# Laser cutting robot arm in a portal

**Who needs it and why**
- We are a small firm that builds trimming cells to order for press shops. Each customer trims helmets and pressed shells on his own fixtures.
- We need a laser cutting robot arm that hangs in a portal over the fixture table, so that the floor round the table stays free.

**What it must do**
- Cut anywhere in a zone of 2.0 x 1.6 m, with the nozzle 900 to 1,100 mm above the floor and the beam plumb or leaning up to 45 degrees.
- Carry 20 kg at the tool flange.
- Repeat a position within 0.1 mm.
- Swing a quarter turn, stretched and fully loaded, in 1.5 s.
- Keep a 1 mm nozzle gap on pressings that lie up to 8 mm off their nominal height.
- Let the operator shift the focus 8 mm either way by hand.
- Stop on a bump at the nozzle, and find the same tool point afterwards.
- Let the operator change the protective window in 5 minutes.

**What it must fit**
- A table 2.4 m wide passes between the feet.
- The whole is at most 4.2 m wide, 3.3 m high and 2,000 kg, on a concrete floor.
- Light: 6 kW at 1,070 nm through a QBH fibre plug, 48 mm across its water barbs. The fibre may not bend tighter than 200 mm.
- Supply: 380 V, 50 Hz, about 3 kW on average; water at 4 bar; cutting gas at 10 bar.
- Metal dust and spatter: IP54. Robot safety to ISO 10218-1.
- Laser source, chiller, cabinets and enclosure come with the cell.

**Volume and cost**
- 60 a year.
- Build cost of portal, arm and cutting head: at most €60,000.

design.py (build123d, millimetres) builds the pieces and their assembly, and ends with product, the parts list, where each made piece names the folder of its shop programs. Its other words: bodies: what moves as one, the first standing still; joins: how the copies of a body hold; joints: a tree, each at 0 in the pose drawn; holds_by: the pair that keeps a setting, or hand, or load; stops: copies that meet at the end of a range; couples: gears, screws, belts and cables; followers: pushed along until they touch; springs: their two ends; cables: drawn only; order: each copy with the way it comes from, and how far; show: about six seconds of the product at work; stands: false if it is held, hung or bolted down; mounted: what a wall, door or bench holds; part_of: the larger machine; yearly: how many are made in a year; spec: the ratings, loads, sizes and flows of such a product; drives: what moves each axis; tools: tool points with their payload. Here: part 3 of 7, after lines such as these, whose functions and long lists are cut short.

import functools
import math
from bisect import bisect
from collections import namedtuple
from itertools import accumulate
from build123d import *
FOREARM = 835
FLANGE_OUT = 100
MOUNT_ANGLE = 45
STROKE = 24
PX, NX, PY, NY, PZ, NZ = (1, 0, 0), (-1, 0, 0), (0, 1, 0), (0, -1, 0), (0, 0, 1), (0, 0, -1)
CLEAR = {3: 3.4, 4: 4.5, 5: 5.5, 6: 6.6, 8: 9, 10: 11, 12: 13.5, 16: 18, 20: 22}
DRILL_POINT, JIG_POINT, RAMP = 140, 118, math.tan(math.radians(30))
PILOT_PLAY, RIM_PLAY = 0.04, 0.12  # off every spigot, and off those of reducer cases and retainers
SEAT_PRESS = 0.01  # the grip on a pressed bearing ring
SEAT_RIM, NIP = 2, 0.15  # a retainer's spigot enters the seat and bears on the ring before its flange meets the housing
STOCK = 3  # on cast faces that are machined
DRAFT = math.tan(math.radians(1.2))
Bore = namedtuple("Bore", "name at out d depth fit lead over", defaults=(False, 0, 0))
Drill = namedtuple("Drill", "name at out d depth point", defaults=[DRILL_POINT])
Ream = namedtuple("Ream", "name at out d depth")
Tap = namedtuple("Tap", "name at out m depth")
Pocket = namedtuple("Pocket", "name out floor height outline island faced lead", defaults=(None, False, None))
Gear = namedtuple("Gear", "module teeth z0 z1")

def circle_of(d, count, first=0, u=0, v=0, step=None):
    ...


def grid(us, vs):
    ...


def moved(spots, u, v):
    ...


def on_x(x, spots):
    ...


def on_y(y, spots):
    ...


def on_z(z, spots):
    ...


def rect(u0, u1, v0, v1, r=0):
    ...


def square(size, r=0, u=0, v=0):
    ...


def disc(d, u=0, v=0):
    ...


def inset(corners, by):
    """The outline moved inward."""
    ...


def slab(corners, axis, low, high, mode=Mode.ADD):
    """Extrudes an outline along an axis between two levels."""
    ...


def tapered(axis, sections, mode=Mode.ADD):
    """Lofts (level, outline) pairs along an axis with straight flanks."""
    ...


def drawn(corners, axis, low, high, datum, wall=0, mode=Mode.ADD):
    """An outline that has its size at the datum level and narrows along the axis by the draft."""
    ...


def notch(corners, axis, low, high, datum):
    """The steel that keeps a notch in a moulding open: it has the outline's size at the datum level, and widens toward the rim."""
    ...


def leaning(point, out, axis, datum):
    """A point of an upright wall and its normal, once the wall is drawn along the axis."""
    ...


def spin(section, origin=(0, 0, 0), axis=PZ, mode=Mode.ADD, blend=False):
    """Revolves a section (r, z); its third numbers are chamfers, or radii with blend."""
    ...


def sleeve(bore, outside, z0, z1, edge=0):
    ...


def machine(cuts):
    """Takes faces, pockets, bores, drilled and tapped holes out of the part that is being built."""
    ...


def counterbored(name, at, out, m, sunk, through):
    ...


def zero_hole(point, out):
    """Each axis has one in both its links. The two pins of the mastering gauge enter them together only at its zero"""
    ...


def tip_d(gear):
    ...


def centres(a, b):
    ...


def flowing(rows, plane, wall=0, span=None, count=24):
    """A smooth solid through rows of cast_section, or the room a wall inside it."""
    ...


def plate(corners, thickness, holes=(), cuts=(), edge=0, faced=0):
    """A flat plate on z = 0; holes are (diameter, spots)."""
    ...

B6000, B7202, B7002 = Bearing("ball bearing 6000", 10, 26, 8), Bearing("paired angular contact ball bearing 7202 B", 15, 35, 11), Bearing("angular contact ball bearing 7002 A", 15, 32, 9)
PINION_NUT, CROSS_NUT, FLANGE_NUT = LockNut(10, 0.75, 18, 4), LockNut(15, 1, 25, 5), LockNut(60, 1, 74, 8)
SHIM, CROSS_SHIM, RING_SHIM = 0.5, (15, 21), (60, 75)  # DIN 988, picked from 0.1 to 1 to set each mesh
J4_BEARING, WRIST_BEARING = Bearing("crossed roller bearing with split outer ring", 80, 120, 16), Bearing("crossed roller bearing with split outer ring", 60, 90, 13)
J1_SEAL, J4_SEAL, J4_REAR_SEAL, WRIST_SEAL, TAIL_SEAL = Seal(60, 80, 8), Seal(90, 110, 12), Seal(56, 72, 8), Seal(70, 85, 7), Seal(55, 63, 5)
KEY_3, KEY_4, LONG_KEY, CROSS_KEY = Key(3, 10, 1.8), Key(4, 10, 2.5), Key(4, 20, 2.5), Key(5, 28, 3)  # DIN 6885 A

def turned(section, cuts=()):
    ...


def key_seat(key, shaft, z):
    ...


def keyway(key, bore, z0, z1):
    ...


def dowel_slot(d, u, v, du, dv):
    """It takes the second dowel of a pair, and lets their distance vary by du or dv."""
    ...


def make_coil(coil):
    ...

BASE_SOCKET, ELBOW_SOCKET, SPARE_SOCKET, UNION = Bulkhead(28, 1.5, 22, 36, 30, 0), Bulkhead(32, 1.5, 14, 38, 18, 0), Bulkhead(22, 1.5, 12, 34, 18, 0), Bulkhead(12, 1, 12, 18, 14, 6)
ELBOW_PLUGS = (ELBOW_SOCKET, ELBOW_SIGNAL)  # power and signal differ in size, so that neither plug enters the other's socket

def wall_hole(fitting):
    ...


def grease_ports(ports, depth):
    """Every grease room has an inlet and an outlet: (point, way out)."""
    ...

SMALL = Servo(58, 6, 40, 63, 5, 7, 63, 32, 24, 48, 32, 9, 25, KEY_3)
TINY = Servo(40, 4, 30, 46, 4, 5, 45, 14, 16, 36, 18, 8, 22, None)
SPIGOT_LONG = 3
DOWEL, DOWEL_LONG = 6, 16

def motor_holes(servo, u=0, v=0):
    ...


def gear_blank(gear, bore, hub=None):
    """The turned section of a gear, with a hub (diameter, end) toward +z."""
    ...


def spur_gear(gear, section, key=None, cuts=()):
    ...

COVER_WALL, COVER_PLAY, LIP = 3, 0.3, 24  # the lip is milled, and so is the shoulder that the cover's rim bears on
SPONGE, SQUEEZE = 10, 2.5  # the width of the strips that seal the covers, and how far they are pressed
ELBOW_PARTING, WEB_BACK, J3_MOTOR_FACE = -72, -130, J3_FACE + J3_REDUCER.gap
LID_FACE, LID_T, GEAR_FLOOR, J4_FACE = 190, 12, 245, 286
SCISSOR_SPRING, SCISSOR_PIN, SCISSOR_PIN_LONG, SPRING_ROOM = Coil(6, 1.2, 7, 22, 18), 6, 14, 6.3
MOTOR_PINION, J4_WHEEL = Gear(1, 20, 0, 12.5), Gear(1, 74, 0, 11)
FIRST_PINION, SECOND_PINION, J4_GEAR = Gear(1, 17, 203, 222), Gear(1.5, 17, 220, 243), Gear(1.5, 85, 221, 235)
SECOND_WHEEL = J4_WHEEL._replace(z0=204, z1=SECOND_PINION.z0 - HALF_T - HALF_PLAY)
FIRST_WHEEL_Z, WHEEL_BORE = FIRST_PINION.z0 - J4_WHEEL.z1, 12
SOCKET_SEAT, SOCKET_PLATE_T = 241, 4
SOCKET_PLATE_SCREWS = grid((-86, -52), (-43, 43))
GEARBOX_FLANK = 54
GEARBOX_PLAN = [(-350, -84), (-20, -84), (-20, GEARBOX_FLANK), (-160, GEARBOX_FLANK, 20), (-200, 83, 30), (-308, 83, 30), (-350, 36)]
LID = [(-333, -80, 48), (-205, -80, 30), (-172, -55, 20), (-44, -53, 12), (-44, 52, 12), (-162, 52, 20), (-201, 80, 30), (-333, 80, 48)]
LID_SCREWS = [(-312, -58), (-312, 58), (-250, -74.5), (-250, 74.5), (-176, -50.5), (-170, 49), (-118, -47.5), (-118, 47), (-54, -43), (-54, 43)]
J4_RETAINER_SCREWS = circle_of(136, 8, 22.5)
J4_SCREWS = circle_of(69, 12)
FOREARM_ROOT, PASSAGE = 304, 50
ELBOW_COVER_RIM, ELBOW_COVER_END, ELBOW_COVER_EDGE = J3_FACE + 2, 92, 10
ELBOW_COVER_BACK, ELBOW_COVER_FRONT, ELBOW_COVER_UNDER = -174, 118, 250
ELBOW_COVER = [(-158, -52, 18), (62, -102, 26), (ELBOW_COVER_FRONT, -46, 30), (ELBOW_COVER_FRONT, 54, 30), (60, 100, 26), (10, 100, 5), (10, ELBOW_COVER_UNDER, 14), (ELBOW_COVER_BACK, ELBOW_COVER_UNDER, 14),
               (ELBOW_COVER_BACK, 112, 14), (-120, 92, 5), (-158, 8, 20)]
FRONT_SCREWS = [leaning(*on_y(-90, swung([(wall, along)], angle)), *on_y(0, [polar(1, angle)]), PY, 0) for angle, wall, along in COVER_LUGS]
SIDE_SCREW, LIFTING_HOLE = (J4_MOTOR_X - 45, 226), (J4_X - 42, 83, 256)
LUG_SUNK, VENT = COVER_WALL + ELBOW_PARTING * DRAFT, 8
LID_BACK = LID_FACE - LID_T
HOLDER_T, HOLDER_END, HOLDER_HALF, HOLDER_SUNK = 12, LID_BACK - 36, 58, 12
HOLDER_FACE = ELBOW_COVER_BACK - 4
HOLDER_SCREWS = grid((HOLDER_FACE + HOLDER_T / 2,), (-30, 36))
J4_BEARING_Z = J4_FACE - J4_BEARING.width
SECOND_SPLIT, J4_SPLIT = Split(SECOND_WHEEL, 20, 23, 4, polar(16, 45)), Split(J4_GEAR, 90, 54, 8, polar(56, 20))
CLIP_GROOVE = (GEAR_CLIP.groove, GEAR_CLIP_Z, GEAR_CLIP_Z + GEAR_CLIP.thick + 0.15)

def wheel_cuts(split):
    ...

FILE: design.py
def make_scissor_spring():
    return make_coil(SCISSOR_SPRING)


def make_scissor_pin():
    return turned(sleeve(SCISSOR_PIN - 2.4, SCISSOR_PIN, 0, SCISSOR_PIN_LONG, 0.4))


SECOND_WHEEL_BLANK = gear_blank(SECOND_WHEEL, WHEEL_BORE, (SECOND_SPLIT.hub, SECOND_PINION.z0))
J4_GEAR_BLANK = gear_blank(J4_GEAR, J4_REAR_SEAL.shaft + PILOT_PLAY, (J4_SPLIT.hub, J4_BEARING_Z))
J4_SCREW_SUNK = 15
J4_GEAR_CUTS = [*counterbored("screw", on_z(J4_GEAR.z0, J4_SCREWS), NZ, 5, J4_SCREW_SUNK, J4_BEARING_Z - J4_GEAR.z0), *wheel_cuts(J4_SPLIT)]


def make_second_wheel():
    return spur_gear(SECOND_WHEEL, SECOND_WHEEL_BLANK, KEY_4, wheel_cuts(SECOND_SPLIT))


def make_j4_gear():
    with BuildPart() as gear:
        add(spur_gear(J4_GEAR, J4_GEAR_BLANK, cuts=J4_GEAR_CUTS))
        spin(sleeve(CLIP_GROOVE[0], J4_SPLIT.hub + 2, *CLIP_GROOVE[1:]), mode=Mode.SUBTRACT)
    return gear.part


ROOT_PILOT = 58
J4_SHAFT = [(PASSAGE / 2, LID_BACK - 4, 1), (J4_REAR_SEAL.shaft / 2, LID_BACK - 4, 1), (J4_REAR_SEAL.shaft / 2, J4_BEARING_Z + NIP), (J4_BEARING.bore / 2, J4_BEARING_Z + NIP, 0.5), (J4_BEARING.bore / 2, J4_FACE), (J4_SEAL.shaft / 2, J4_FACE, 1),
            (J4_SEAL.shaft / 2, FOREARM_ROOT, 0.5), ((ROOT_PILOT - PILOT_PLAY) / 2, FOREARM_ROOT), ((ROOT_PILOT - PILOT_PLAY) / 2, FOREARM_ROOT + 4, 0.5), (PASSAGE / 2, FOREARM_ROOT + 4, 1)]
J4_SHAFT_CUTS = [Drill("screw holes", on_z(FOREARM_ROOT, J4_SCREWS), PZ, CLEAR[5], FOREARM_ROOT - J4_BEARING_Z + 1)]


def make_j4_shaft():
    return turned(J4_SHAFT, J4_SHAFT_CUTS)


def retainer(bearing, seal, outside, thick):
    """It clamps the outer ring from z = 0 and carries the lip seal."""
    lip, seat, spigot = (bearing.bore + bearing.outside) / 4 + 2, thick - seal.width, (bearing.outside - RIM_PLAY) / 2
    return [(lip, 0, 0.3), (spigot, 0, 0.3), (spigot, SEAT_RIM), (outside / 2, SEAT_RIM, 0.5), (outside / 2, thick, 1), (seal.outside / 2, thick, 0.5), (seal.outside / 2, seat), (lip, seat)]


J4_RETAINER_T = 16
J4_RETAINER = retainer(J4_BEARING, J4_SEAL, 150, J4_RETAINER_T)
J4_RETAINER_CUTS = counterbored("screw", on_z(J4_RETAINER_T, J4_RETAINER_SCREWS), PZ, 5, 6, J4_RETAINER_T)


def make_j4_retainer():
    return turned(J4_RETAINER, J4_RETAINER_CUTS)


USER_SOCKET, AIR_UNION = (-140, 138), (-92, 128)
# The harness ends on a plate of the casting, and the wrist leads leave through a block on the lid: the cover carries neither, and slides off past both.
SOCKET_FACE, SOCKET_SPOTS, SOCKET_TURNS = SOCKET_SEAT + SOCKET_PLATE_T, grid((-18,), (-36, 28)), (245, 230)
SOCKET_PLATE_HOLES = [(CLEAR[6], SOCKET_PLATE_SCREWS), *((wall_hole(fitting), [spot]) for fitting, spot in zip(ELBOW_PLUGS, SOCKET_SPOTS))]
SOCKET_PLATE = rect(-97, 4, ELBOW_PARTING + 2, GEARBOX_FLANK, 7)
WRIST_LEAD_HOLE, WRIST_LEAD, WRIST_LEADS = 25, (HOLDER_FACE, 14, (HOLDER_END + LID_BACK) / 2), [(6, u, v) for u, v in grid((-4, 4), (-4, 4))]
HOLDER = rect(ELBOW_PARTING + 5, HOLDER_HALF, HOLDER_END, LID_BACK, 2)
HOLDER_CUTS = [Bore("lead hole", [WRIST_LEAD], NX, WRIST_LEAD_HOLE, HOLDER_T + 0.5, lead=0.5), *counterbored("screw", on_z(HOLDER_END, HOLDER_SCREWS), NZ, 4, HOLDER_SUNK, LID_BACK - HOLDER_END),
               *(Pocket("room for a lid screw", PZ, LID_BACK - 6, 7, square(10, 3, *spot)) for spot in LID_SCREWS[4:6])]


def make_socket_plate():
    return plate(SOCKET_PLATE, SOCKET_PLATE_T, SOCKET_PLATE_HOLES)


def make_lead_holder():
    with BuildPart() as holder:
        slab(HOLDER, PX, HOLDER_FACE, HOLDER_FACE + HOLDER_T)
        machine(HOLDER_CUTS)
    return holder.part


# The cover is notched round web, gearbox, lead holder and socket plate, and slides off without a lead being undone
ELBOW_COVER_NOTCHES = [(76, 66, ELBOW_PARTING + 2), (-150, LID_BACK - 7, 67), (HOLDER_FACE + HOLDER_T + 1, HOLDER_END - 1, HOLDER_HALF + 1), (ELBOW_COVER[5][0] + 10, SOCKET_SEAT - 1, GEARBOX_FLANK + 3)]
CLIP_SCREWS = [leaning((ELBOW_COVER[5][0], y, z), PX, PY, 0) for y, z in ((20, 126), (46, 116), (72, 142))]  # three clips carry the user socket's lead
CLIP_EYE, CLIP_THREAD, CLIP_WAYS = 12, 5, [(0, 1, -0.7), PY, PZ]
ELBOW_COVER_JIG = [Drill("screw hole", [p], out, CLEAR[m], COVER_WALL + 1) for m, places in ((5, FRONT_SCREWS), (4, CLIP_SCREWS)) for p, out in places]


def elbow_cover_body(wall):
    with BuildPart(mode=Mode.PRIVATE) as body:
        drawn(ELBOW_COVER, PY, ELBOW_COVER_RIM - wall, ELBOW_COVER_END - wall, 0, wall)
        fillet(body.faces().sort_by(Axis.Y)[-1].edges(), ELBOW_COVER_EDGE - wall)
        spin(well(11 + 2 * wall, GEARBOX_FLANK + COVER_WALL - wall), on_y(0, [SIDE_SCREW])[0], PY, Mode.SUBTRACT)
    return body.part


def well(d, floor):
    """The recess that lets the side screw down to the gearbox."""
    return [(0, floor), (d / 2, floor), (d / 2 + (ELBOW_COVER_END + 1 - floor) * DRAFT, ELBOW_COVER_END + 1), (0, ELBOW_COVER_END + 1)]


def elbow_cover_notches():
    return [notch(rect(-200, x, z, 270), PY, ELBOW_COVER_RIM - 1, top, top) for x, z, top in ELBOW_COVER_NOTCHES]


def elbow_cover_moulding():
    with BuildPart() as cover:
        add(elbow_cover_body(0))
        add([elbow_cover_body(COVER_WALL), *elbow_cover_notches()], mode=Mode.SUBTRACT)
        machine([Bore("screw", on_y(GEARBOX_FLANK + COVER_WALL, [SIDE_SCREW]), PY, CLEAR[5], COVER_WALL), Bore("user socket", on_y(ELBOW_COVER_END, [USER_SOCKET]), PY, wall_hole(SPARE_SOCKET), COVER_WALL),
                 Bore("air union", on_y(ELBOW_COVER_END, [AIR_UNION]), PY, wall_hole(UNION), COVER_WALL)])
    return cover.part


def make_elbow_cover():
    with BuildPart() as cover:
        add(elbow_cover_moulding())
        machine(ELBOW_COVER_JIG)
    return cover.part


def make_elbow_seal():
    """One closed run inside the cover: round the casing's rim, under the socket plate, along the gearbox's flank and over the lead holder."""
    rim, back, flank, end = ELBOW_PARTING - SQUEEZE, ELBOW_COVER_BACK + 24, GEARBOX_FLANK - SQUEEZE, 72
    under, over, wide = SOCKET_SEAT + SQUEEZE, HOLDER_END + SQUEEZE, 18  # wide: along the two long edges that lean
    runs = [(rect(-200, 130, -110, LID_FACE + 3), rim, rim + SPONGE), (rect(-41, 130, LID_FACE, under), rim, rim + SPONGE), (rect(0, 130, under - wide, under), rim, flank + 13),
            (rect(-200, 130, under - SPONGE, 270), flank, flank + 13), (rect(-200, back, over - SPONGE, 270), HOLDER_HALF - SQUEEZE, end), (rect(-200, back, LID_BACK - 2, 270), flank - 1, end),
            (rect(-200, back, over - wide, over), rim, end), (rect(-200, back, LID_BACK - 2, LID_FACE + 3), rim, LID[2][1] + 1)]
    with BuildPart() as seal:
        for outline, low, high in runs:
            slab(outline, PY, low, high)
        drawn(ELBOW_COVER, PY, rim - 1, end + 1, 0, COVER_WALL, Mode.INTERSECT)
        drawn(ELBOW_COVER, PY, rim - 1, end + 1, 0, COVER_WALL + SPONGE, Mode.SUBTRACT)
        slab(moved([(-20, 0), *GEARBOX_PLAN[2:]], 0, -SQUEEZE), PZ, LID_FACE, 270, Mode.SUBTRACT)
        slab(inset(LID, SQUEEZE), PZ, LID_BACK - 2, LID_FACE, Mode.SUBTRACT)
    return seal.part


def make_lead_clip():
    """It stands on z = 0; the lead runs along x."""
    with BuildPart() as clip:
        slab([(-5, 0), (5, 0), (5, CLIP_EYE + 5, 4), (-5, CLIP_EYE + 5, 4)], PX, -4, 4)
        slab(rect(-2.5, 2.5, CLIP_EYE, CLIP_EYE + 5), PX, -4, 4, Mode.SUBTRACT)
        machine([Bore("lead", [(4, 0, CLIP_EYE)], PX, 6, 8), Bore("insert", [(0, 0, 0)], NZ, 4, CLIP_THREAD + 2)])
    return clip.part


def make_breather():
    return turned([(0, -8), (VENT / 2 + 0.1, -8, 0.5), (VENT / 2 + 0.1, 0), (6, 0), (6, 3, 1), (0, 3)])


# ---------------------------------------------------------------- forearm and J5
#                z, y from, to, widest, x from, to, fullness on the motor side, on the tube side
FOREARM_ROWS = [(FOREARM_ROOT - STOCK, -52, 52, 0, -52, 52, 2, 2), (335, -54, 52, -1, -53, 53, 2.1, 2), (385, -76, 52, -16, -60, 60, 3, 2.2), (440, -108, 52, -38, -70, 70, 6, 2.5), (490, -119, 52, -45, -71, 71, 7, 2.6),
                (570, -126, 52, -45, -71, 71, 7, 2.6), (640, -126, 52, -45, -71, 71, 7, 2.6), (730, -125, 52, -45, -63, 63, 7, 2.6), (830, -124, 52, -45, -62, 62, 7, 2.6), (900, -124, 52, -45, -62, 62, 7, 2.6)]
FOREARM_PLANE = Plane((0, 0, 0), x_dir=PZ, z_dir=NX)
FOREARM_WALL = 6
PRONG_FACE, PRONG_R, TUBE_END = -57, 61, 654
SIDE_FACE, SIDE_FROM = -100, 436
J5_FACE = -66
J5_BACK, J5_RIM = J5_FACE - WRIST_BEARING.width, J5_FACE + SEAT_RIM - NIP
PINION_X, PINION_Y = 22, -97
WRIST_WHEEL = Gear(1, 34, 0, 10)
WRIST_MOTOR_X = SMALL.frame / 2 + 1
WRIST_MOTOR_Y = PINION_Y + math.sqrt(centres(MOTOR_PINION, WRIST_WHEEL) ** 2 - (WRIST_MOTOR_X - PINION_X) ** 2)
# The pinion housing is the closed case of both spur pairs and both pinion shafts, and the motor bracket is its lid.
# It fills a window in the bulkhead of forearm and cover, which parts the greased hypoid room from the dry motor bay
# The motors' angled plugs face the cover. Unplugged, each motor draws back 29 and lifts out, and the hypoid meshes stay as they are set
WRIST_MOTOR_Z, BRACKET_T, BULKHEAD = 610, 10, 742

HOUSING_FROM, HOUSING_TO, HOUSING_SEAT, HOUSING_HALF, GASKET = WRIST_MOTOR_Z + BRACKET_T, 779, -76, 44, 0.1
HOUSING_TOP, WINDOW_HALF, WINDOW_END = 2 * PINION_Y - HOUSING_SEAT, HOUSING_HALF + GASKET, HOUSING_TO + 14
HOUSING_SCREWS, HOUSING_DOWELS = grid((0,), (700, 722, 744)), grid((0,), (768, 686))  # the second in a slot
WRIST_RETAINER_SCREWS = circle_of(100, 8, 22.5)
SIDE_SCREWS = [*grid((-38, 38), (446,)), *grid((-60, 60), (660,)), *grid((-53, 53), (765,)), *circle_of(111, 3, 30, 0, FOREARM, 60)]
PAD_HOLES, PAD_X, EQUIPMENT_PAD = grid((-17, -62), (560, 640)), 73, rect(-69, -10, 553, 647, 6)
CONDUIT_SEAT = PASSAGE + 0.5  # drilled from a jig on the root's bore; the glue fills and seals it
FOREARM_CUTS = [
    Pocket("cover face", NY, SIDE_FACE, 30, rect(-150, 150, SIDE_FROM, 970, 0), faced=True),
    Pocket("housing seat", NY, HOUSING_SEAT, 25, rect(-WINDOW_HALF, WINDOW_HALF, 670, HOUSING_TO + 5, 5)),
    *(Pocket("room for the retainer", NY, HOUSING_SEAT, 25, rect(*sorted((side * 32, side * WINDOW_HALF)), HOUSING_TO - 8, WINDOW_END, 5)) for side in (-1, 1)),
    Bore("gear room", [(0, SIDE_FACE, FOREARM)], NY, 103, J5_BACK - 3 - SIDE_FACE),
    Tap("cover screws", on_y(SIDE_FACE, SIDE_SCREWS), NY, 4, 10),
    Tap("housing screws", on_y(HOUSING_SEAT, HOUSING_SCREWS), NY, 6, 12),
    Ream("housing dowels", on_y(HOUSING_SEAT, HOUSING_DOWELS), NY, DOWEL, DOWEL_LONG / 2),
    Bore("retainer face", [(0, J5_RIM, FOREARM)], PY, 114, 0, over=12),
    Bore("J5 bearing seat", [(0, J5_RIM, FOREARM)], PY, WRIST_BEARING.outside, J5_RIM - J5_BACK, True, 0.5),
    Bore("hub hole", [(0, J5_BACK, FOREARM)], PY, 80, 4),
    Tap("retainer screws", on_y(J5_RIM, [(u, FOREARM + v) for u, v in WRIST_RETAINER_SCREWS]), PY, 4, 11),
    Pocket("root face", NZ, FOREARM_ROOT, STOCK + 1, disc(250), faced=True),
    Bore("root pilot", [(0, 0, FOREARM_ROOT)], NZ, ROOT_PILOT, 5, True, 0.5),
    Bore("passage", [(0, 0, FOREARM_ROOT + 5)], NZ, PASSAGE + 0.1, 28, True, 0.5),
    Tap("root screws", on_z(FOREARM_ROOT, J4_SCREWS), NZ, 5, 15),
]
FOREARM_JIG = [Tap("equipment holes", on_x(PAD_X, PAD_HOLES), PX, 6, 12), Drill("conduit seat", [(0, 0, TUBE_END)], PZ, CONDUIT_SEAT, 12, JIG_POINT),
               zero_hole((-52, 0, FOREARM_ROOT + 12), NX), zero_hole((PRONG_R + 0.5, -74, FOREARM), PX)]


def wedge(corners, mode):
    """An outline (y, z) carried through x, growing from the parting so that what it leaves has draft."""
    return tapered(PX, [(-90, inset(corners, -90 * DRAFT)), (0, corners), (90, inset(corners, -90 * DRAFT))], mode)


def fork_cut(wall):
    wedge([(80, TUBE_END - 3 - wall), (-30 - 0.7 * wall, TUBE_END + 1 - wall, 12 + wall), (PRONG_FACE - wall, 725, 60), (PRONG_FACE - wall, 960), (80, 960)], Mode.SUBTRACT)


def prong_end(r):
    end = lambda r: [(-100, FOREARM - 1), (-r - 2, FOREARM - 1), (-r, FOREARM + r, r), (r, FOREARM + r, r), (r + 2, FOREARM - 1), (100, FOREARM - 1), (100, 950), (-100, 950)]
    tapered(PY, [(-130, end(r - 1)), (SIDE_FACE, end(r)), (-40, end(r + 0.5))], Mode.SUBTRACT)


@functools.cache
def forearm_skin():
    with BuildPart() as skin:
        add(flowing(FOREARM_ROWS, FOREARM_PLANE, count=32))
        fork_cut(0)
        prong_end(PRONG_R)
        tapered(PX, [(PAD_X - 6, inset(EQUIPMENT_PAD, -3)), (PAD_X, EQUIPMENT_PAD)])
    return skin.part


@functools.cache
def forearm_room():
    with BuildPart() as room:
        add(flowing(FOREARM_ROWS, FOREARM_PLANE, FOREARM_WALL, (FOREARM_ROOT + 26, BULKHEAD), 28))
        fork_cut(FOREARM_WALL)
        slab(rect(-90, 90, -140, SIDE_FACE + 14), PZ, 380, SIDE_FROM + 16, Mode.SUBTRACT)
        for x, z in SIDE_SCREWS[2:4]:
            slab(rect(x - 5 - 20 * (x < 0), x + 5 + 20 * (x > 0), z - 7, z + 7, 4), PY, -140, -30, Mode.SUBTRACT)
        slab(rect(-11, 11, 676, 790, 8), PY, HOUSING_SEAT - STOCK, -36, Mode.SUBTRACT)
        slab(rect(STOCK - HOUSING_HALF, HOUSING_HALF - STOCK, BULKHEAD - 10, 820, 6), PY, HOUSING_TOP + STOCK, HOUSING_SEAT - STOCK)
        spin([(0, -116.5), (42, -116.5), (42, SIDE_FACE - 1), (51.5 - STOCK, SIDE_FACE + 4), (51.5 - STOCK, J5_BACK - 3 - STOCK), (40 - STOCK, J5_BACK - 3 - STOCK), (40 - STOCK, -50), (0, -50)], (0, 0, FOREARM), PY)
        spin(sleeve(0, PASSAGE - 2 * STOCK, FOREARM_ROOT - 10, FOREARM_ROOT + 40))
        spin(sleeve(0, PASSAGE - 2 * STOCK, TUBE_END - 30, TUBE_END + 15))
    return room.part


def make_forearm():
    with BuildPart() as forearm:
        add(forearm_skin())
        add(forearm_room(), mode=Mode.SUBTRACT)
        machine(FOREARM_CUTS + FOREARM_JIG)
    return forearm.part


SIDE_SCREW_SEAT = SIDE_FACE - 6
HYPOID_PORTS = [((0, -124, FOREARM + z), NY) for z in (-45, 32)]
SIDE_COVER_CUTS = [
    Pocket("joint face", PY, SIDE_FACE, STOCK + 1, rect(-115, 115, SIDE_FROM - 40, 970, 32), faced=True),
    Drill("screw holes", on_y(SIDE_FACE, SIDE_SCREWS), PY, CLEAR[4], 28),
    Bore("screw seats", on_y(SIDE_SCREW_SEAT, SIDE_SCREWS), NY, 8, 0, over=22),
    Pocket("room for the housing", PY, HOUSING_TOP - GASKET, 20, rect(-WINDOW_HALF, WINDOW_HALF, WRIST_MOTOR_Z - 10, WINDOW_END, 6)),
    *grease_ports(HYPOID_PORTS, 10),
]


@functools.cache
def side_cover_outside():
    with BuildPart() as cover:
        add(forearm_skin())
        tapered(PY, [(-135, rect(-100, 100, SIDE_FROM + 4, 950)), (SIDE_FACE + STOCK, rect(-100, 100, SIDE_FROM + 0.5, 950))], Mode.INTERSECT)
    return cover.part


def make_forearm_cover():
    with BuildPart() as cover:
        add(side_cover_outside())
        add(forearm_room(), mode=Mode.SUBTRACT)
        machine(SIDE_COVER_CUTS)
    return cover.part


CONDUIT_FROM, CONDUIT_WALL, LEAD_HOLE, LEAD_HOLE_Z = FOREARM_ROOT + 8, 1.5, 20, 425
CONDUIT_CUTS = [Drill("motor lead hole", [(out[0] * PASSAGE / 2, 0, LEAD_HOLE_Z)], out, LEAD_HOLE, 8) for out in (PX, NX)]


def make_conduit():
    return turned(sleeve(PASSAGE - 2 * CONDUIT_WALL, PASSAGE, CONDUIT_FROM, TUBE_END), CONDUIT_CUTS)


def make_conduit_grommet():
    """It lies bent to the conduit's wall, toward +x, and closes round two leads."""
    inside = PASSAGE - 2 * CONDUIT_WALL
    with BuildPart() as grommet:
        spin(sleeve(0, LEAD_HOLE + 5, 0, PASSAGE), axis=PX)
        spin(sleeve(inside - 3, PASSAGE + 3, -LEAD_HOLE, LEAD_HOLE), mode=Mode.INTERSECT)
        add(spin(sleeve(inside, PASSAGE, -LEAD_HOLE, LEAD_HOLE), mode=Mode.PRIVATE) - spin(sleeve(0, LEAD_HOLE, 0, PASSAGE), axis=PX, mode=Mode.PRIVATE), mode=Mode.SUBTRACT)
        machine([Bore("lead", [(PASSAGE, u, 0)], PX, d, PASSAGE) for d, u, _ in WRIST_LEADS[::2]])
    return grommet.part


WRIST_MOTORS, PINIONS = ([(side * x, y) for side in (1, -1)] for x, y in ((WRIST_MOTOR_X, WRIST_MOTOR_Y), (PINION_X, PINION_Y)))
CASE_FRONT, CASE_END, SPUR_FLOOR, SPUR_ROOM = -32, HOUSING_FROM + 23, HOUSING_FROM + 20, rect(-41.5, 41.5, -115.5, -54, 17)
BRACKET_SCREWS, BRACKET_DOWELS = grid((-39.5, 39.5), (-113.5, -37)), grid((-24, 24), (-40,))
BRACKET_SIDE = [(HOUSING_HALF, HOUSING_TOP, 2), (60, -98, 6), (60, -44, 6), (HOUSING_HALF, CASE_FRONT, 2)]
BRACKET_OUTLINE = BRACKET_SIDE + [(-x, y, r) for x, y, r in reversed(BRACKET_SIDE)]
BRACKET_CUTS = [
    Bore("motor pilots", on_z(WRIST_MOTOR_Z, WRIST_MOTORS), NZ, SMALL.spigot, SPIGOT_LONG + 0.5, True, 0.5),
    Bore("pinion holes", on_z(WRIST_MOTOR_Z + SPIGOT_LONG + 0.5, WRIST_MOTORS), NZ, tip_d(MOTOR_PINION) + 1, BRACKET_T - SPIGOT_LONG),
    Tap("motor screws", on_z(WRIST_MOTOR_Z, [p for c in WRIST_MOTORS for p in motor_holes(SMALL, *c)]), NZ, 5, BRACKET_T + 1.6),
    Drill("screw holes", on_z(WRIST_MOTOR_Z, BRACKET_SCREWS), NZ, CLEAR[4], BRACKET_T + 1),
    Ream("dowel hole", on_z(WRIST_MOTOR_Z, BRACKET_DOWELS[:1]), NZ, DOWEL, BRACKET_T + 0.5),
    Pocket("dowel slot", PZ, HOUSING_FROM - DOWEL_LONG / 2 - 0.5, DOWEL_LONG, dowel_slot(DOWEL, *BRACKET_DOWELS[1], 1, 0)),
]


def make_motor_bracket():
    with BuildPart() as bracket:
        slab(BRACKET_OUTLINE, PZ, WRIST_MOTOR_Z, HOUSING_FROM)
        machine(BRACKET_CUTS)
    return bracket.part


# Each pinion is held by a back-to-back pair close behind its teeth; the bearing at its far end floats.
HOUSING_SUNK, PAIR_END, PINION_RETAINER_T = 12, HOUSING_TO + NIP, 4
PAIR_Z = PAIR_END - 2 * B7202.width
PINION_RETAINER_SCREWS, PINION_RETAINER_HOLE = [*grid((-39.5, 39.5), (PINION_Y - 16.5, PINION_Y + 16.5)), (0, PINION_Y - 15)], 29
HOUSING_OUTLINE = rect(-HOUSING_HALF, HOUSING_HALF, HOUSING_FROM, HOUSING_TO)
HOUSING_CUTS = [
    Pocket("seat", PY, HOUSING_SEAT, CASE_FRONT - HOUSING_SEAT + 1, rect(-120, 120, CASE_END, HOUSING_TO + 90), faced=True),
    Ream("dowel hole", on_y(HOUSING_SEAT, HOUSING_DOWELS[:1]), PY, DOWEL, DOWEL_LONG / 2 + 0.5),
    Pocket("dowel slot", PY, HOUSING_SEAT - DOWEL_LONG / 2 - 1, DOWEL_LONG, dowel_slot(DOWEL, *HOUSING_DOWELS[1], 0, 1)),
    *counterbored("screw", on_y(HOUSING_TOP, HOUSING_SCREWS), NY, 6, HOUSING_SUNK, HOUSING_SEAT - HOUSING_TOP),
    Pocket("relief", NY, HOUSING_TOP + 7, 8, rect(-HOUSING_HALF - 12, HOUSING_HALF + 12, CASE_END + 10, BULKHEAD - 10, 10)),
    Bore("seats of the pairs", on_z(HOUSING_TO, PINIONS), PZ, B7202.outside, HOUSING_TO - PAIR_Z, True, 0.5),
    Bore("nut rooms", on_z(PAIR_Z, PINIONS), PZ, CROSS_NUT.outside + 3, CROSS_NUT.thick + 3),
    Drill("shaft holes", on_z(PAIR_Z - CROSS_NUT.thick - 3, PINIONS), PZ, 20, 52),
    Tap("retainer screws", on_z(HOUSING_TO, PINION_RETAINER_SCREWS), PZ, 4, 10),
    Pocket("spur room", NZ, SPUR_FLOOR, SPUR_FLOOR - HOUSING_FROM + 1, SPUR_ROOM),
    Bore("floating seats", on_z(SPUR_FLOOR, PINIONS), NZ, B6000.outside, B6000.width + 1, True, 0.5),
    Drill("shaft holes", on_z(SPUR_FLOOR + B6000.width + 1, PINIONS), NZ, 20, 52),
    Tap("bracket screws", on_z(HOUSING_FROM, BRACKET_SCREWS), NZ, 4, 12),
    Ream("bracket dowels", on_z(HOUSING_FROM, BRACKET_DOWELS), NZ, DOWEL, DOWEL_LONG / 2),
]


def make_pinion_housing():
    with BuildPart() as housing:
        slab(HOUSING_OUTLINE, PY, HOUSING_TOP, CASE_FRONT)
        machine(HOUSING_CUTS)
    return housing.part


PINION_RETAINER = rect(0.5 - HOUSING_HALF, HOUSING_HALF - 0.5, HOUSING_TOP + 0.5, HOUSING_SEAT - 0.5, 3)
PINION_RETAINER_HOLES = [(PINION_RETAINER_HOLE, PINIONS), (CLEAR[4], PINION_RETAINER_SCREWS)]


def make_pinion_retainer():
    return plate(PINION_RETAINER, PINION_RETAINER_T, PINION_RETAINER_HOLES)


WRIST_WHEEL_Z = SPUR_FLOOR - 15
WRIST_WHEEL_BLANK = gear_blank(WRIST_WHEEL, B6000.bore + PILOT_PLAY / 2, (16, SPUR_FLOOR - WRIST_WHEEL_Z))
WRIST_KEY_Z, PINION_NUT_Z, PAIR_NUT_Z = WRIST_WHEEL_Z + 7, WRIST_WHEEL_Z - PINION_NUT.thick, PAIR_Z - CROSS_NUT.thick


def make_wrist_wheel():
    return spur_gear(WRIST_WHEEL, WRIST_WHEEL_BLANK, KEY_3)


# A gear maker cuts and laps the hypoid and spiral bevel sets in pairs, to these blanks and numbers of teeth. They are drawn as their pitch bodies
Hypoid = namedtuple("Hypoid", "teeth starts module inner outer pinion")
J5_HYPOID, J6_HYPOID = Hypoid(94, 2, 1.06, 40, 50, 15), Hypoid(54, 4, 1.33, 27, 36, 13)
BEVEL_RING, BEVEL_PINION, BEVEL_INNER = 41, 17, 0.83  # pitch radii and teeth at module 2
MESH_GAP = 0.3
PINION_NECK, RING_RELIEF = 11, 1.3  # the J6 pinion's neck passes over the tips of the J5 ring's teeth, and its own teeth over that ring's web


def make_hypoid_pinion(gears):
    head, tip = (FOREARM - math.sqrt(r * r - PINION_X ** 2) for r in (gears.outer, gears.inner))
    journal, seat, neck, shoulder, collar = B6000.bore / 2, B7202.bore / 2, PINION_NECK / 2, SPUR_FLOOR + B6000.width, PAIR_END + SHIM
    with BuildPart() as pinion:
        spin([(0, PINION_NUT_Z), (journal, PINION_NUT_Z, 0.5), (journal, shoulder), (journal + 1, shoulder), (journal + 1, PAIR_NUT_Z), (seat, PAIR_NUT_Z, 0.5), (seat, collar), (seat + 2, collar), (seat + 2, collar + 3), (neck, collar + 7),
              (neck, head - 2), (gears.pinion / 2, head), (gears.pinion / 2 - 0.6, tip), (0, tip)])
        machine([key_seat(KEY_3, B6000.bore, WRIST_KEY_Z)])
    return pinion.part


# The pieces on the J5 axis are built about z, which points from the wrist centre into the prong.
CHEEK_FACE, HUB_PILOT = 55, 42
HUB_SCREWS = circle_of(51, 9, 135, step=33.75)
HUB_START, HUB_END = CHEEK_FACE - 3, -J5_BACK - SEAT_RIM - SHIM
J5_RING_SEAT, J6_RING_HUB = 4.8 - J5_BACK, 12.5


def make_j5_ring():
    """Its spigot centres in the bearing, and its screws clamp the inner ring through the shim."""
    face, back, spigot = -PINION_Y - J5_HYPOID.pinion / 2 - MESH_GAP, SHIM - J5_BACK, (WRIST_BEARING.bore - PILOT_PLAY) / 2
    section = [(J6_RING_HUB + 1.5, HUB_END + SHIM), (spigot, HUB_END + SHIM, 0.3), (spigot, back), (36, back), (36, 4 - J5_BACK), (J5_HYPOID.outer, 4 - J5_BACK), (J5_HYPOID.outer, face), (J5_HYPOID.inner, face),
               (J5_HYPOID.inner - 0.5, face - RING_RELIEF), (J6_RING_HUB + 1.5, face - RING_RELIEF)]
    return turned(section, counterbored("screw", on_z(face, HUB_SCREWS), PZ, 4, face - J5_RING_SEAT, face - HUB_END))


CROSS_END, CROSS_KEY_Z = 110, 94
# The nut draws ring, shims, inner rings and spacer solid. The spacer is ground to the measured shoulder of its hub less 0.01, which is the bearings' preload
CROSS_SPACER = sleeve(B7002.bore + 0.1, 20, HUB_START + B7002.width, HUB_END - B7002.width, 0.3)


def make_cross_spacer():
    return turned(CROSS_SPACER)


def make_j6_ring():
    face, bore = -PINION_Y + J6_HYPOID.pinion / 2 + MESH_GAP, B7002.bore + PILOT_PLAY / 2
    with BuildPart() as ring:
        spin([(bore / 2, HUB_END + SHIM), (J6_RING_HUB, HUB_END + SHIM), (J6_RING_HUB, face + 1), (J6_HYPOID.inner, face + 1), (J6_HYPOID.inner, face), (J6_HYPOID.outer, face), (J6_HYPOID.outer, CROSS_END, 1), (bore / 2, CROSS_END)])
        keyway(CROSS_KEY, B7002.bore, HUB_END, CROSS_END)
    return ring.part


def make_bevel_pinion():
    r, shoulder, end = BEVEL_PINION - MESH_GAP, HUB_START - SHIM, CROSS_END + CROSS_NUT.thick
    with BuildPart() as pinion:
        spin([(0, BEVEL_RING * BEVEL_INNER), (r * BEVEL_INNER, BEVEL_RING * BEVEL_INNER), (r, BEVEL_RING), (r - 2, BEVEL_RING + 4), (10.5, BEVEL_RING + 4), (10.5, shoulder), (B7002.bore / 2, shoulder), (B7002.bore / 2, end, 0.5), (0, end)])
        machine([key_seat(CROSS_KEY, B7002.bore, CROSS_KEY_Z)])
    return pinion.part


CROSS_SEAT = (B7002.outside - SEAT_PRESS) / 2
J5_HUB = [(CROSS_SEAT, HUB_START, 0.4), ((HUB_PILOT - PILOT_PLAY) / 2, HUB_START, 0.5), ((HUB_PILOT - PILOT_PLAY) / 2, CHEEK_FACE), (WRIST_SEAL.shaft / 2, CHEEK_FACE, 0.5), (WRIST_SEAL.shaft / 2, -J5_FACE, 1), (WRIST_BEARING.bore / 2, -J5_FACE),
          (WRIST_BEARING.bore / 2, HUB_END, 0.5), (CROSS_SEAT, HUB_END, 0.4), (CROSS_SEAT, HUB_END - B7002.width), (13.5, HUB_END - B7002.width), (13.5, HUB_START + B7002.width), (CROSS_SEAT, HUB_START + B7002.width)]
J5_HUB_CUTS = [Drill("screw holes", on_z(HUB_END, HUB_SCREWS), PZ, CLEAR[4], HUB_END - CHEEK_FACE + 1)]


def make_j5_hub():
    return turned(J5_HUB, J5_HUB_CUTS)


WRIST_D, WRIST_RETAINER_T = 110, 10
WRIST_RETAINER = retainer(WRIST_BEARING, WRIST_SEAL, WRIST_D, WRIST_RETAINER_T)
WRIST_RETAINER_CUTS = counterbored("screw", on_z(WRIST_RETAINER_T, WRIST_RETAINER_SCREWS), PZ, 4, 4.2, WRIST_RETAINER_T)


def make_wrist_retainer():
    return turned(WRIST_RETAINER, WRIST_RETAINER_CUTS)


# ---------------------------------------------------------------- wrist and J6
J6_FACE = 76
J6_BACK, J6_RIM = J6_FACE - WRIST_BEARING.width, J6_FACE + SEAT_RIM - NIP
J6_TAIL, TAIL_BORE, TAIL_SEAL_Z, WRIST_REAR, BEVEL_ROOM, BEVEL_FLOOR = 58, TAIL_SEAL.shaft + 1, 6.5, 3, 86, 11.5
PINION_FLOOR = 32.4  # it clears the tips of the bevel pinion's teeth by 0.5 with the thickest shim
J6_KEY_Z = 42
CHEEK_D = 76
WRIST_CUTS = [
    Pocket("J6 face", PZ, J6_RIM, STOCK + 1, disc(250), faced=True),
    Bore("J6 bearing seat", [(0, 0, J6_RIM)], PZ, WRIST_BEARING.outside, J6_RIM - J6_BACK, True, 0.5),
    Bore("bevel room", [(0, 0, J6_BACK)], PZ, BEVEL_ROOM, J6_BACK - BEVEL_FLOOR),
    Bore("tail seal seat", [(0, 0, BEVEL_FLOOR)], PZ, TAIL_SEAL.outside, BEVEL_FLOOR - TAIL_SEAL_Z, True, 0.3),
    Bore("tail bore", [(0, 0, TAIL_SEAL_Z)], PZ, TAIL_BORE, TAIL_SEAL_Z - WRIST_REAR + 1),
    Tap("retainer screws", on_z(J6_RIM, WRIST_RETAINER_SCREWS), PZ, 4, 11),
    Pocket("J5 face", NY, -CHEEK_FACE, STOCK + 3, rect(-110, 110, -80, 120, 32), faced=True),
    Bore("hub pilot", [(0, -CHEEK_FACE, 0)], NY, HUB_PILOT, CHEEK_FACE - PINION_FLOOR, True, 0.5),
    Tap("hub screws", on_y(-CHEEK_FACE, HUB_SCREWS), NY, 4, 12.5),
]
BEVEL_PORTS = [((x * (WRIST_D / 2 - 1), y * (WRIST_D / 2 - 1), J6_KEY_Z), (x, y, 0)) for x, y, _ in (NX, PY)]  # they also let a key in to the bevel ring's set screws
WRIST_JIG = [*grease_ports(BEVEL_PORTS, 13), zero_hole((CHEEK_D / 2 - 0.5, -50, 0), PX), zero_hole((0, WRIST_D / 2 - 0.5, J6_FACE - 8), PY)]


@functools.cache
def wrist_outside():
    r, cheek = WRIST_D / 2, CHEEK_D / 2
    with BuildPart() as wrist:
        spin([(0, WRIST_REAR - 3), (r - 6, WRIST_REAR + 3, 12), (r - 0.5, 34, 60), (r - 0.5, J6_RIM + STOCK), (0, J6_RIM + STOCK)], blend=True)
        spin([(0, 26), (cheek - 2, 30, 9), (cheek, CHEEK_FACE + 1.5), (0, CHEEK_FACE + 2 * STOCK - 0.2)], axis=NY, blend=True)
    return wrist.part


def wrist_room():
    room, tail = BEVEL_ROOM / 2 - STOCK, TAIL_BORE / 2 - STOCK
    return spin([(0, WRIST_REAR - 4), (tail, WRIST_REAR - 4), (tail, BEVEL_FLOOR + STOCK), (room, BEVEL_FLOOR + STOCK, 4), (room, 90), (0, 90)], mode=Mode.PRIVATE, blend=True)


def make_wrist_body():
    with BuildPart() as wrist:
        add(wrist_outside())
        add(wrist_room(), mode=Mode.SUBTRACT)
        machine(WRIST_CUTS + WRIST_JIG)
    return wrist.part


FLANGE_D, FLANGE_T = 82, 12
FLANGE_HOLES, FLANGE_PIN = circle_of(64, 8, 22.5), (32, 0)
BEVEL_HUB, TRACK_END = 36, 16
TAIL_R, J6_SEAT_R, FLANGE_NUT_Z = (J6_TAIL - PILOT_PLAY / 2) / 2, (WRIST_BEARING.bore + SEAT_PRESS) / 2, J6_BACK - FLANGE_NUT.thick
FLANGE = [(PASSAGE / 2, WRIST_REAR, 0.5), (TAIL_SEAL.shaft / 2, WRIST_REAR, 1), (TAIL_SEAL.shaft / 2, TRACK_END), (TAIL_R, TRACK_END, 0.7), (TAIL_R, FLANGE_NUT_Z + 0.5), (FLANGE_NUT.thread / 2, FLANGE_NUT_Z + 0.5, 0.6), (FLANGE_NUT.thread / 2, J6_BACK - 1.8), (J6_SEAT_R, J6_BACK - 0.2), (J6_SEAT_R, J6_FACE),
          (WRIST_SEAL.shaft / 2, J6_FACE, 1), (WRIST_SEAL.shaft / 2, FLANGE_OUT - FLANGE_T), (FLANGE_D / 2, FLANGE_OUT - FLANGE_T, 0.5), (FLANGE_D / 2, FLANGE_OUT, 1), (PASSAGE / 2, FLANGE_OUT, 0.5)]
THREAD_RELIEF = (FLANGE_NUT.thread - 1.6, J6_BACK - 2, J6_BACK)
FLANGE_CUTS = [Tap("tool screws", on_z(FLANGE_OUT, FLANGE_HOLES), PZ, 4, 10), Ream("tool dowel", on_z(FLANGE_OUT, [FLANGE_PIN]), PZ, DOWEL, DOWEL_LONG / 2), key_seat(LONG_KEY, J6_TAIL, J6_KEY_Z)]
FLANGE_JIG = [zero_hole((0, FLANGE_D / 2, FLANGE_OUT - FLANGE_T / 2), PY)]


def make_flange():
    with BuildPart() as flange:
        spin(FLANGE)
        spin(sleeve(THREAD_RELIEF[0], WRIST_SEAL.shaft, *THREAD_RELIEF[1:]), mode=Mode.SUBTRACT)
        machine(FLANGE_CUTS + FLANGE_JIG)
    return flange.part


def make_o_ring(size, mean):
    """size: bore and cord as sold; mean: its middle diameter in the groove."""
    with BuildPart() as ring:
        Torus(mean / 2, size[1] / 2)
    return ring.part


def make_bevel_ring():
    """Its thrust bears on the lock nut, which it keeps from backing off."""
    bore, z = J6_TAIL, BEVEL_PINION
    with BuildPart() as ring:
        spin([(bore / 2, 27), (30.5, 26), (30.5, z * BEVEL_INNER + 2), (BEVEL_RING * BEVEL_INNER, z * BEVEL_INNER), (BEVEL_RING, z), (BEVEL_RING + 0.5, z + 3), (BEVEL_RING + 0.5, 28), (BEVEL_HUB, 32), (BEVEL_HUB, FLANGE_NUT_Z), (bore / 2, FLANGE_NUT_Z, 0.5)])
        keyway(LONG_KEY, bore, 30, FLANGE_NUT_Z)
        machine([Bore("set screw", [(0, out[1] * BEVEL_HUB, J6_KEY_Z)], out, 5, 8) for out in (PY, NY)])
    return ring.part


# ---------------------------------------------------------------- mount and height slide
# The head's frame has its origin at the wrist centre and z along the beam of light.
ADAPTER_T, MOUNT_D, MOUNT_LONG = 12, 54, 63
MOUNT_HOLES = circle_of(34, 4, 45)
# From flange to head body each joint has a pilot and a dowel in a radial slot, two dowels, or a groove with one datum edge, so that the tool point outlasts a refit
MOUNT_PILOT, MOUNT_PIN, HEAD_DOWEL, HEAD_DOWEL_LONG, GROOVE, GROOVE_ROOM = 20, (0, 20), 4, 10, 1.5, 0.5
MOUNT_SPIGOT = (MOUNT_PILOT - PILOT_PLAY / 2) / 2
MOUNT_FROM = FLANGE_OUT + ADAPTER_T
MOUNT_TO = MOUNT_FROM + MOUNT_LONG
MOUNT_SLOT, MOUNT_SLOT_DEEP = dowel_slot(HEAD_DOWEL, *MOUNT_PIN, 0, 0.5), HEAD_DOWEL_LONG / 2 + 0.5
ADAPTER = [(0, FLANGE_OUT - 3), ((PASSAGE - PILOT_PLAY) / 2, FLANGE_OUT - 3, 0.5), ((PASSAGE - PILOT_PLAY) / 2, FLANGE_OUT), (38, FLANGE_OUT, 0.5), (38, MOUNT_FROM, 1.5),
           (MOUNT_SPIGOT, MOUNT_FROM), (MOUNT_SPIGOT, MOUNT_FROM + SPIGOT_LONG, 0.5), (0, MOUNT_FROM + SPIGOT_LONG)]
ADAPTER_CUTS = [*counterbored("flange screw", on_z(MOUNT_FROM, FLANGE_HOLES), PZ, 4, 4.5, ADAPTER_T), Pocket("dowel slot", NZ, FLANGE_OUT + DOWEL_LONG / 2 + 0.5, DOWEL_LONG, dowel_slot(DOWEL, *FLANGE_PIN, 0.5, 0)),
                *counterbored("mount screw", on_z(FLANGE_OUT - 3, MOUNT_HOLES), NZ, 5, 7, ADAPTER_T + 3), Pocket("mount dowel slot", PZ, MOUNT_FROM - MOUNT_SLOT_DEEP, MOUNT_SLOT_DEEP + 1, MOUNT_SLOT)]


def on_dowels(x, spots):
    """The hole and the slot by which a face that looks back at the wrist sits on two dowels."""
    deep = HEAD_DOWEL_LONG / 2 + 0.5
    return [Ream("dowel hole", on_x(x, spots[:1]), NX, HEAD_DOWEL, deep), Pocket("dowel slot", NX, x + deep, deep + 1, dowel_slot(HEAD_DOWEL, *spots[1], 0, 1))]


def make_adapter():
    return turned(ADAPTER, ADAPTER_CUTS)


def make_collision_mount():
    r = MOUNT_D / 2
    recess = [(0, MOUNT_FROM + SPIGOT_LONG + 1), (MOUNT_PILOT / 2, MOUNT_FROM + SPIGOT_LONG + 1), (MOUNT_PILOT / 2, MOUNT_FROM, 0.5)]
    spigot = [(MOUNT_SPIGOT, MOUNT_TO), (MOUNT_SPIGOT, MOUNT_TO + SPIGOT_LONG, 0.5), (0, MOUNT_TO + SPIGOT_LONG)]
    section = [*recess, (r, MOUNT_FROM, 1), (r, MOUNT_TO - 22), (r - 3, MOUNT_TO - 21), (r - 3, MOUNT_TO - 15), (r, MOUNT_TO - 14), (r, MOUNT_TO, 1), *spigot]
    return turned(section, [cut for z, out in ((MOUNT_FROM, NZ), (MOUNT_TO, PZ)) for cut in (
        Tap("screws", on_z(z, MOUNT_HOLES), out, 5, 10), Bore("dowel", on_z(z, [MOUNT_PIN]), out, HEAD_DOWEL, HEAD_DOWEL_LONG / 2, lead=0.3))])


SLIDE_BACK, SLIDE_T, SLIDE_HALF, SLIDE_TOP, SLIDE_END = 160, 10, 28, 35, 262
SLIDE_FACE = SLIDE_BACK + SLIDE_T
SLIDE_SCREWS, SLIDE_DOWELS = grid((-21.5, 21.5), (120, 172)), grid((0,), (114, 180))
MOUNT_TIP = MOUNT_TO * math.sin(math.radians(MOUNT_ANGLE))
WEDGE_SIDE = MOUNT_D / 2 * math.cos(math.radians(MOUNT_ANGLE))
WEDGE = [(MOUNT_TIP + WEDGE_SIDE, MOUNT_TIP - WEDGE_SIDE), (SLIDE_BACK, MOUNT_TIP - WEDGE_SIDE), (SLIDE_BACK, 190), (190 - 2 * WEDGE_SIDE, 190, 8), (MOUNT_TIP - WEDGE_SIDE, MOUNT_TIP + WEDGE_SIDE)]
WEDGE_FLOOR, JUNCTION_SCREWS, JUNCTION_OUT = 8, grid((140,), (140, 160)), 34
# On the slanted face, in the wrist's frame
WEDGE_MOUNT_CUTS = [Bore("mount screw seats", on_z(MOUNT_TO + WEDGE_FLOOR, MOUNT_HOLES), PZ, 10, 0, over=66), Drill("mount screw holes", on_z(MOUNT_TO + WEDGE_FLOOR, MOUNT_HOLES), PZ, CLEAR[5], WEDGE_FLOOR + 1),
                    Bore("mount pilot", [(0, 0, MOUNT_TO)], NZ, MOUNT_PILOT, SPIGOT_LONG + 1, True, 0.5), Pocket("mount dowel slot", NZ, MOUNT_TO + MOUNT_SLOT_DEEP, MOUNT_SLOT_DEEP + 1, MOUNT_SLOT)]
WEDGE_CUTS = [Tap("slide screws", on_x(SLIDE_BACK, SLIDE_SCREWS), PX, 5, 12), Ream("slide dowels", on_x(SLIDE_BACK, SLIDE_DOWELS), PX, HEAD_DOWEL, HEAD_DOWEL_LONG / 2),
              Tap("junction screws", on_y(-MOUNT_D / 2, JUNCTION_SCREWS), NY, 4, 7)]


def make_wedge():
    with BuildPart() as block:
        slab(WEDGE, PY, -MOUNT_D / 2, MOUNT_D / 2)
        machine(WEDGE_CUTS)
    with BuildPart() as tilted:
        add(Rot(0, -MOUNT_ANGLE, 0) * block.part)
        machine(WEDGE_MOUNT_CUTS)
    return tilted.part.transformed(rotate=(0, MOUNT_ANGLE, 0))


def make_junction():
    """A moulded distributor in which the dress conduit ends."""
    with BuildPart() as junction:
        slab(rect(122, 158, 100, 166, 5), PY, -MOUNT_D / 2 - JUNCTION_OUT, -MOUNT_D / 2)
        machine(counterbored("screw", on_y(-MOUNT_D / 2 - JUNCTION_OUT, JUNCTION_SCREWS), NY, 4, JUNCTION_OUT - 6, JUNCTION_OUT))
    return junction.part


SCREW_X, SHELF_OUT, MOTOR_SHELF, BEARING_SHELF = 190, 211, 43, (71, 92)
SUPPORT_SEAT, SUPPORT_TOP, SUPPORT_HALF, SUPPORT_END, JOURNAL = SCREW_X - 13, SCREW_X + 12, 21, BEARING_SHELF[0] + 20, 6  # support unit EK6
SUPPORT_SCREWS, SUPPORT_SUNK, SUPPORT_NUT_Z = grid((-15, 15), (BEARING_SHELF[0] + 10,)), 11, BEARING_SHELF[0] - 5
RAIL_SEAT = SLIDE_FACE - GROOVE
RAIL_FROM, RAIL_TO, RAIL_WIDE, RAIL_HIGH, BLOCK_TOP, BLOCK_WIDE, BLOCK_LONG = 151, 243, 15, 10, RAIL_SEAT + 16, 32, 58.8  # miniature rail 15
RAIL_MID = (RAIL_FROM + RAIL_TO) / 2
RAIL_SCREWS, BLOCK_SCREWS = grid((0,), (RAIL_MID - 40, RAIL_MID, RAIL_MID + 40)), grid((-12.5, 12.5), (RAIL_MID - 12.5, RAIL_MID + 12.5))
NUT_FACE, NUT_FROM, NUT_TO, LEAD = SCREW_X + 11, 106, 132, 2
NUT_SCREWS = grid((-10, 10), (NUT_FROM + 6, NUT_TO - 6))
CARRIER_TOP, CARRIER_END = BEARING_SHELF[1] + STROKE / 2, 234
STOP_FROM = CARRIER_END + STROKE / 2
STOP_SCREWS = grid((-16, 16), ((STOP_FROM + SLIDE_END) / 2,))
# The carrier's two tongues and a guard at each side shut spatter and dust out of screw and rail
GUARD_PLAY, GUARD_T = 0.5, 1.5
TONGUE_FACE, TONGUE_FROM, TONGUE_TO = SHELF_OUT + GUARD_PLAY, MOTOR_SHELF - STROKE / 2 - 2, STOP_FROM + STROKE / 2 + 2
GUARD_SCREWS = grid((SLIDE_BACK + SLIDE_T / 2,), (55, 146, 228))
SLIDE_OUTLINE = rect(-SLIDE_HALF, SLIDE_HALF, SLIDE_TOP, SLIDE_END, 3)
SLIDE_CUTS = [
    Pocket("coupling room", PX, SLIDE_FACE, 45, rect(-40, 40, MOTOR_SHELF, BEARING_SHELF[0], 10)),
    Pocket("rail face", PX, SLIDE_FACE, 45, rect(-40, 40, BEARING_SHELF[1], SLIDE_END + 12, 10)),
    Pocket("support seat", PX, SUPPORT_SEAT, 40, rect(-SUPPORT_HALF - 0.5, SUPPORT_HALF + 0.5, BEARING_SHELF[0] - 12, BEARING_SHELF[1] + 12, 10)),
    Tap("support screws", on_x(SUPPORT_SEAT, SUPPORT_SCREWS), PX, 5, SUPPORT_SEAT - SLIDE_BACK + 1.6),
    *counterbored("wedge screw", on_x(SLIDE_FACE, SLIDE_SCREWS), PX, 5, 5.2, SLIDE_T), *on_dowels(SLIDE_BACK, SLIDE_DOWELS),
    Pocket("rail groove", PX, RAIL_SEAT, GROOVE + 1, rect(-RAIL_WIDE / 2, RAIL_WIDE / 2 + GROOVE_ROOM, RAIL_FROM - 6, RAIL_TO + 6, 5)),
    Tap("rail screws", on_x(RAIL_SEAT, RAIL_SCREWS), PX, 3, SLIDE_T),
    Tap("stop screws", on_x(SLIDE_FACE, STOP_SCREWS), PX, 4, SLIDE_T + 1.5),
    Bore("motor pilot", [(SCREW_X, 0, SLIDE_TOP)], NZ, TINY.spigot, MOTOR_SHELF - SLIDE_TOP + 0.5, True, 0.5),
    Tap("motor screws", on_z(SLIDE_TOP, motor_holes(TINY, SCREW_X)), NZ, 4, MOTOR_SHELF - SLIDE_TOP + 1.5),
]
SLIDE_JIG = [Tap("guard screws", on_y(out[1] * SLIDE_HALF, GUARD_SCREWS), out, 3, 7) for out in (PY, NY)]


def make_slide_body():
    with BuildPart() as slide:
        slab(SLIDE_OUTLINE, PX, SLIDE_BACK, SHELF_OUT)
        machine(SLIDE_CUTS + SLIDE_JIG)
    return slide.part


STOP_OUTLINE, STOP_OUT, STOP_SUNK = rect(-SLIDE_HALF, SLIDE_HALF, STOP_FROM, SLIDE_END, 3), SHELF_OUT, 29
STOP_CUTS = counterbored("screw", on_x(STOP_OUT, STOP_SCREWS), PX, 4, STOP_SUNK, STOP_OUT - SLIDE_FACE)


def make_slide_stop():
    with BuildPart() as stop:
        slab(STOP_OUTLINE, PX, SLIDE_FACE, STOP_OUT)
        machine(STOP_CUTS)
    return stop.part


def rail_section(play):
    w, x = RAIL_WIDE / 2 + play, RAIL_SEAT
    half = [(x, w), (x + 5, w), (x + 6.5, w - 1.5), (x + 8, w), (x + RAIL_HIGH + play, w)]
    return half + [(u, -v) for u, v in reversed(half)]


def make_rail():
    with BuildPart() as rail:
        slab(rail_section(0), PZ, RAIL_FROM, RAIL_TO)
        machine(counterbored("screw", on_x(RAIL_SEAT + RAIL_HIGH, RAIL_SCREWS), PX, 3, 4.5, RAIL_HIGH))
    return rail.part


def make_rail_carriage():
    with BuildPart() as block:
        slab(rect(RAIL_SEAT + 4, BLOCK_TOP, -BLOCK_WIDE / 2, BLOCK_WIDE / 2), PZ, RAIL_MID - BLOCK_LONG / 2, RAIL_MID + BLOCK_LONG / 2)
        slab(rail_section(0.03), PZ, RAIL_FROM, RAIL_TO, Mode.SUBTRACT)
        machine([Tap("screws", on_x(BLOCK_TOP, BLOCK_SCREWS), PX, 3, 4)])
    return block.part


COUPLING_FROM, COUPLING_TO = SUPPORT_NUT_Z - 26, SUPPORT_NUT_Z - 1
COUPLING_SCREWS = [(TINY.shaft / 2, COUPLING_FROM + 8), (JOURNAL / 2, COUPLING_TO - 3.5)]
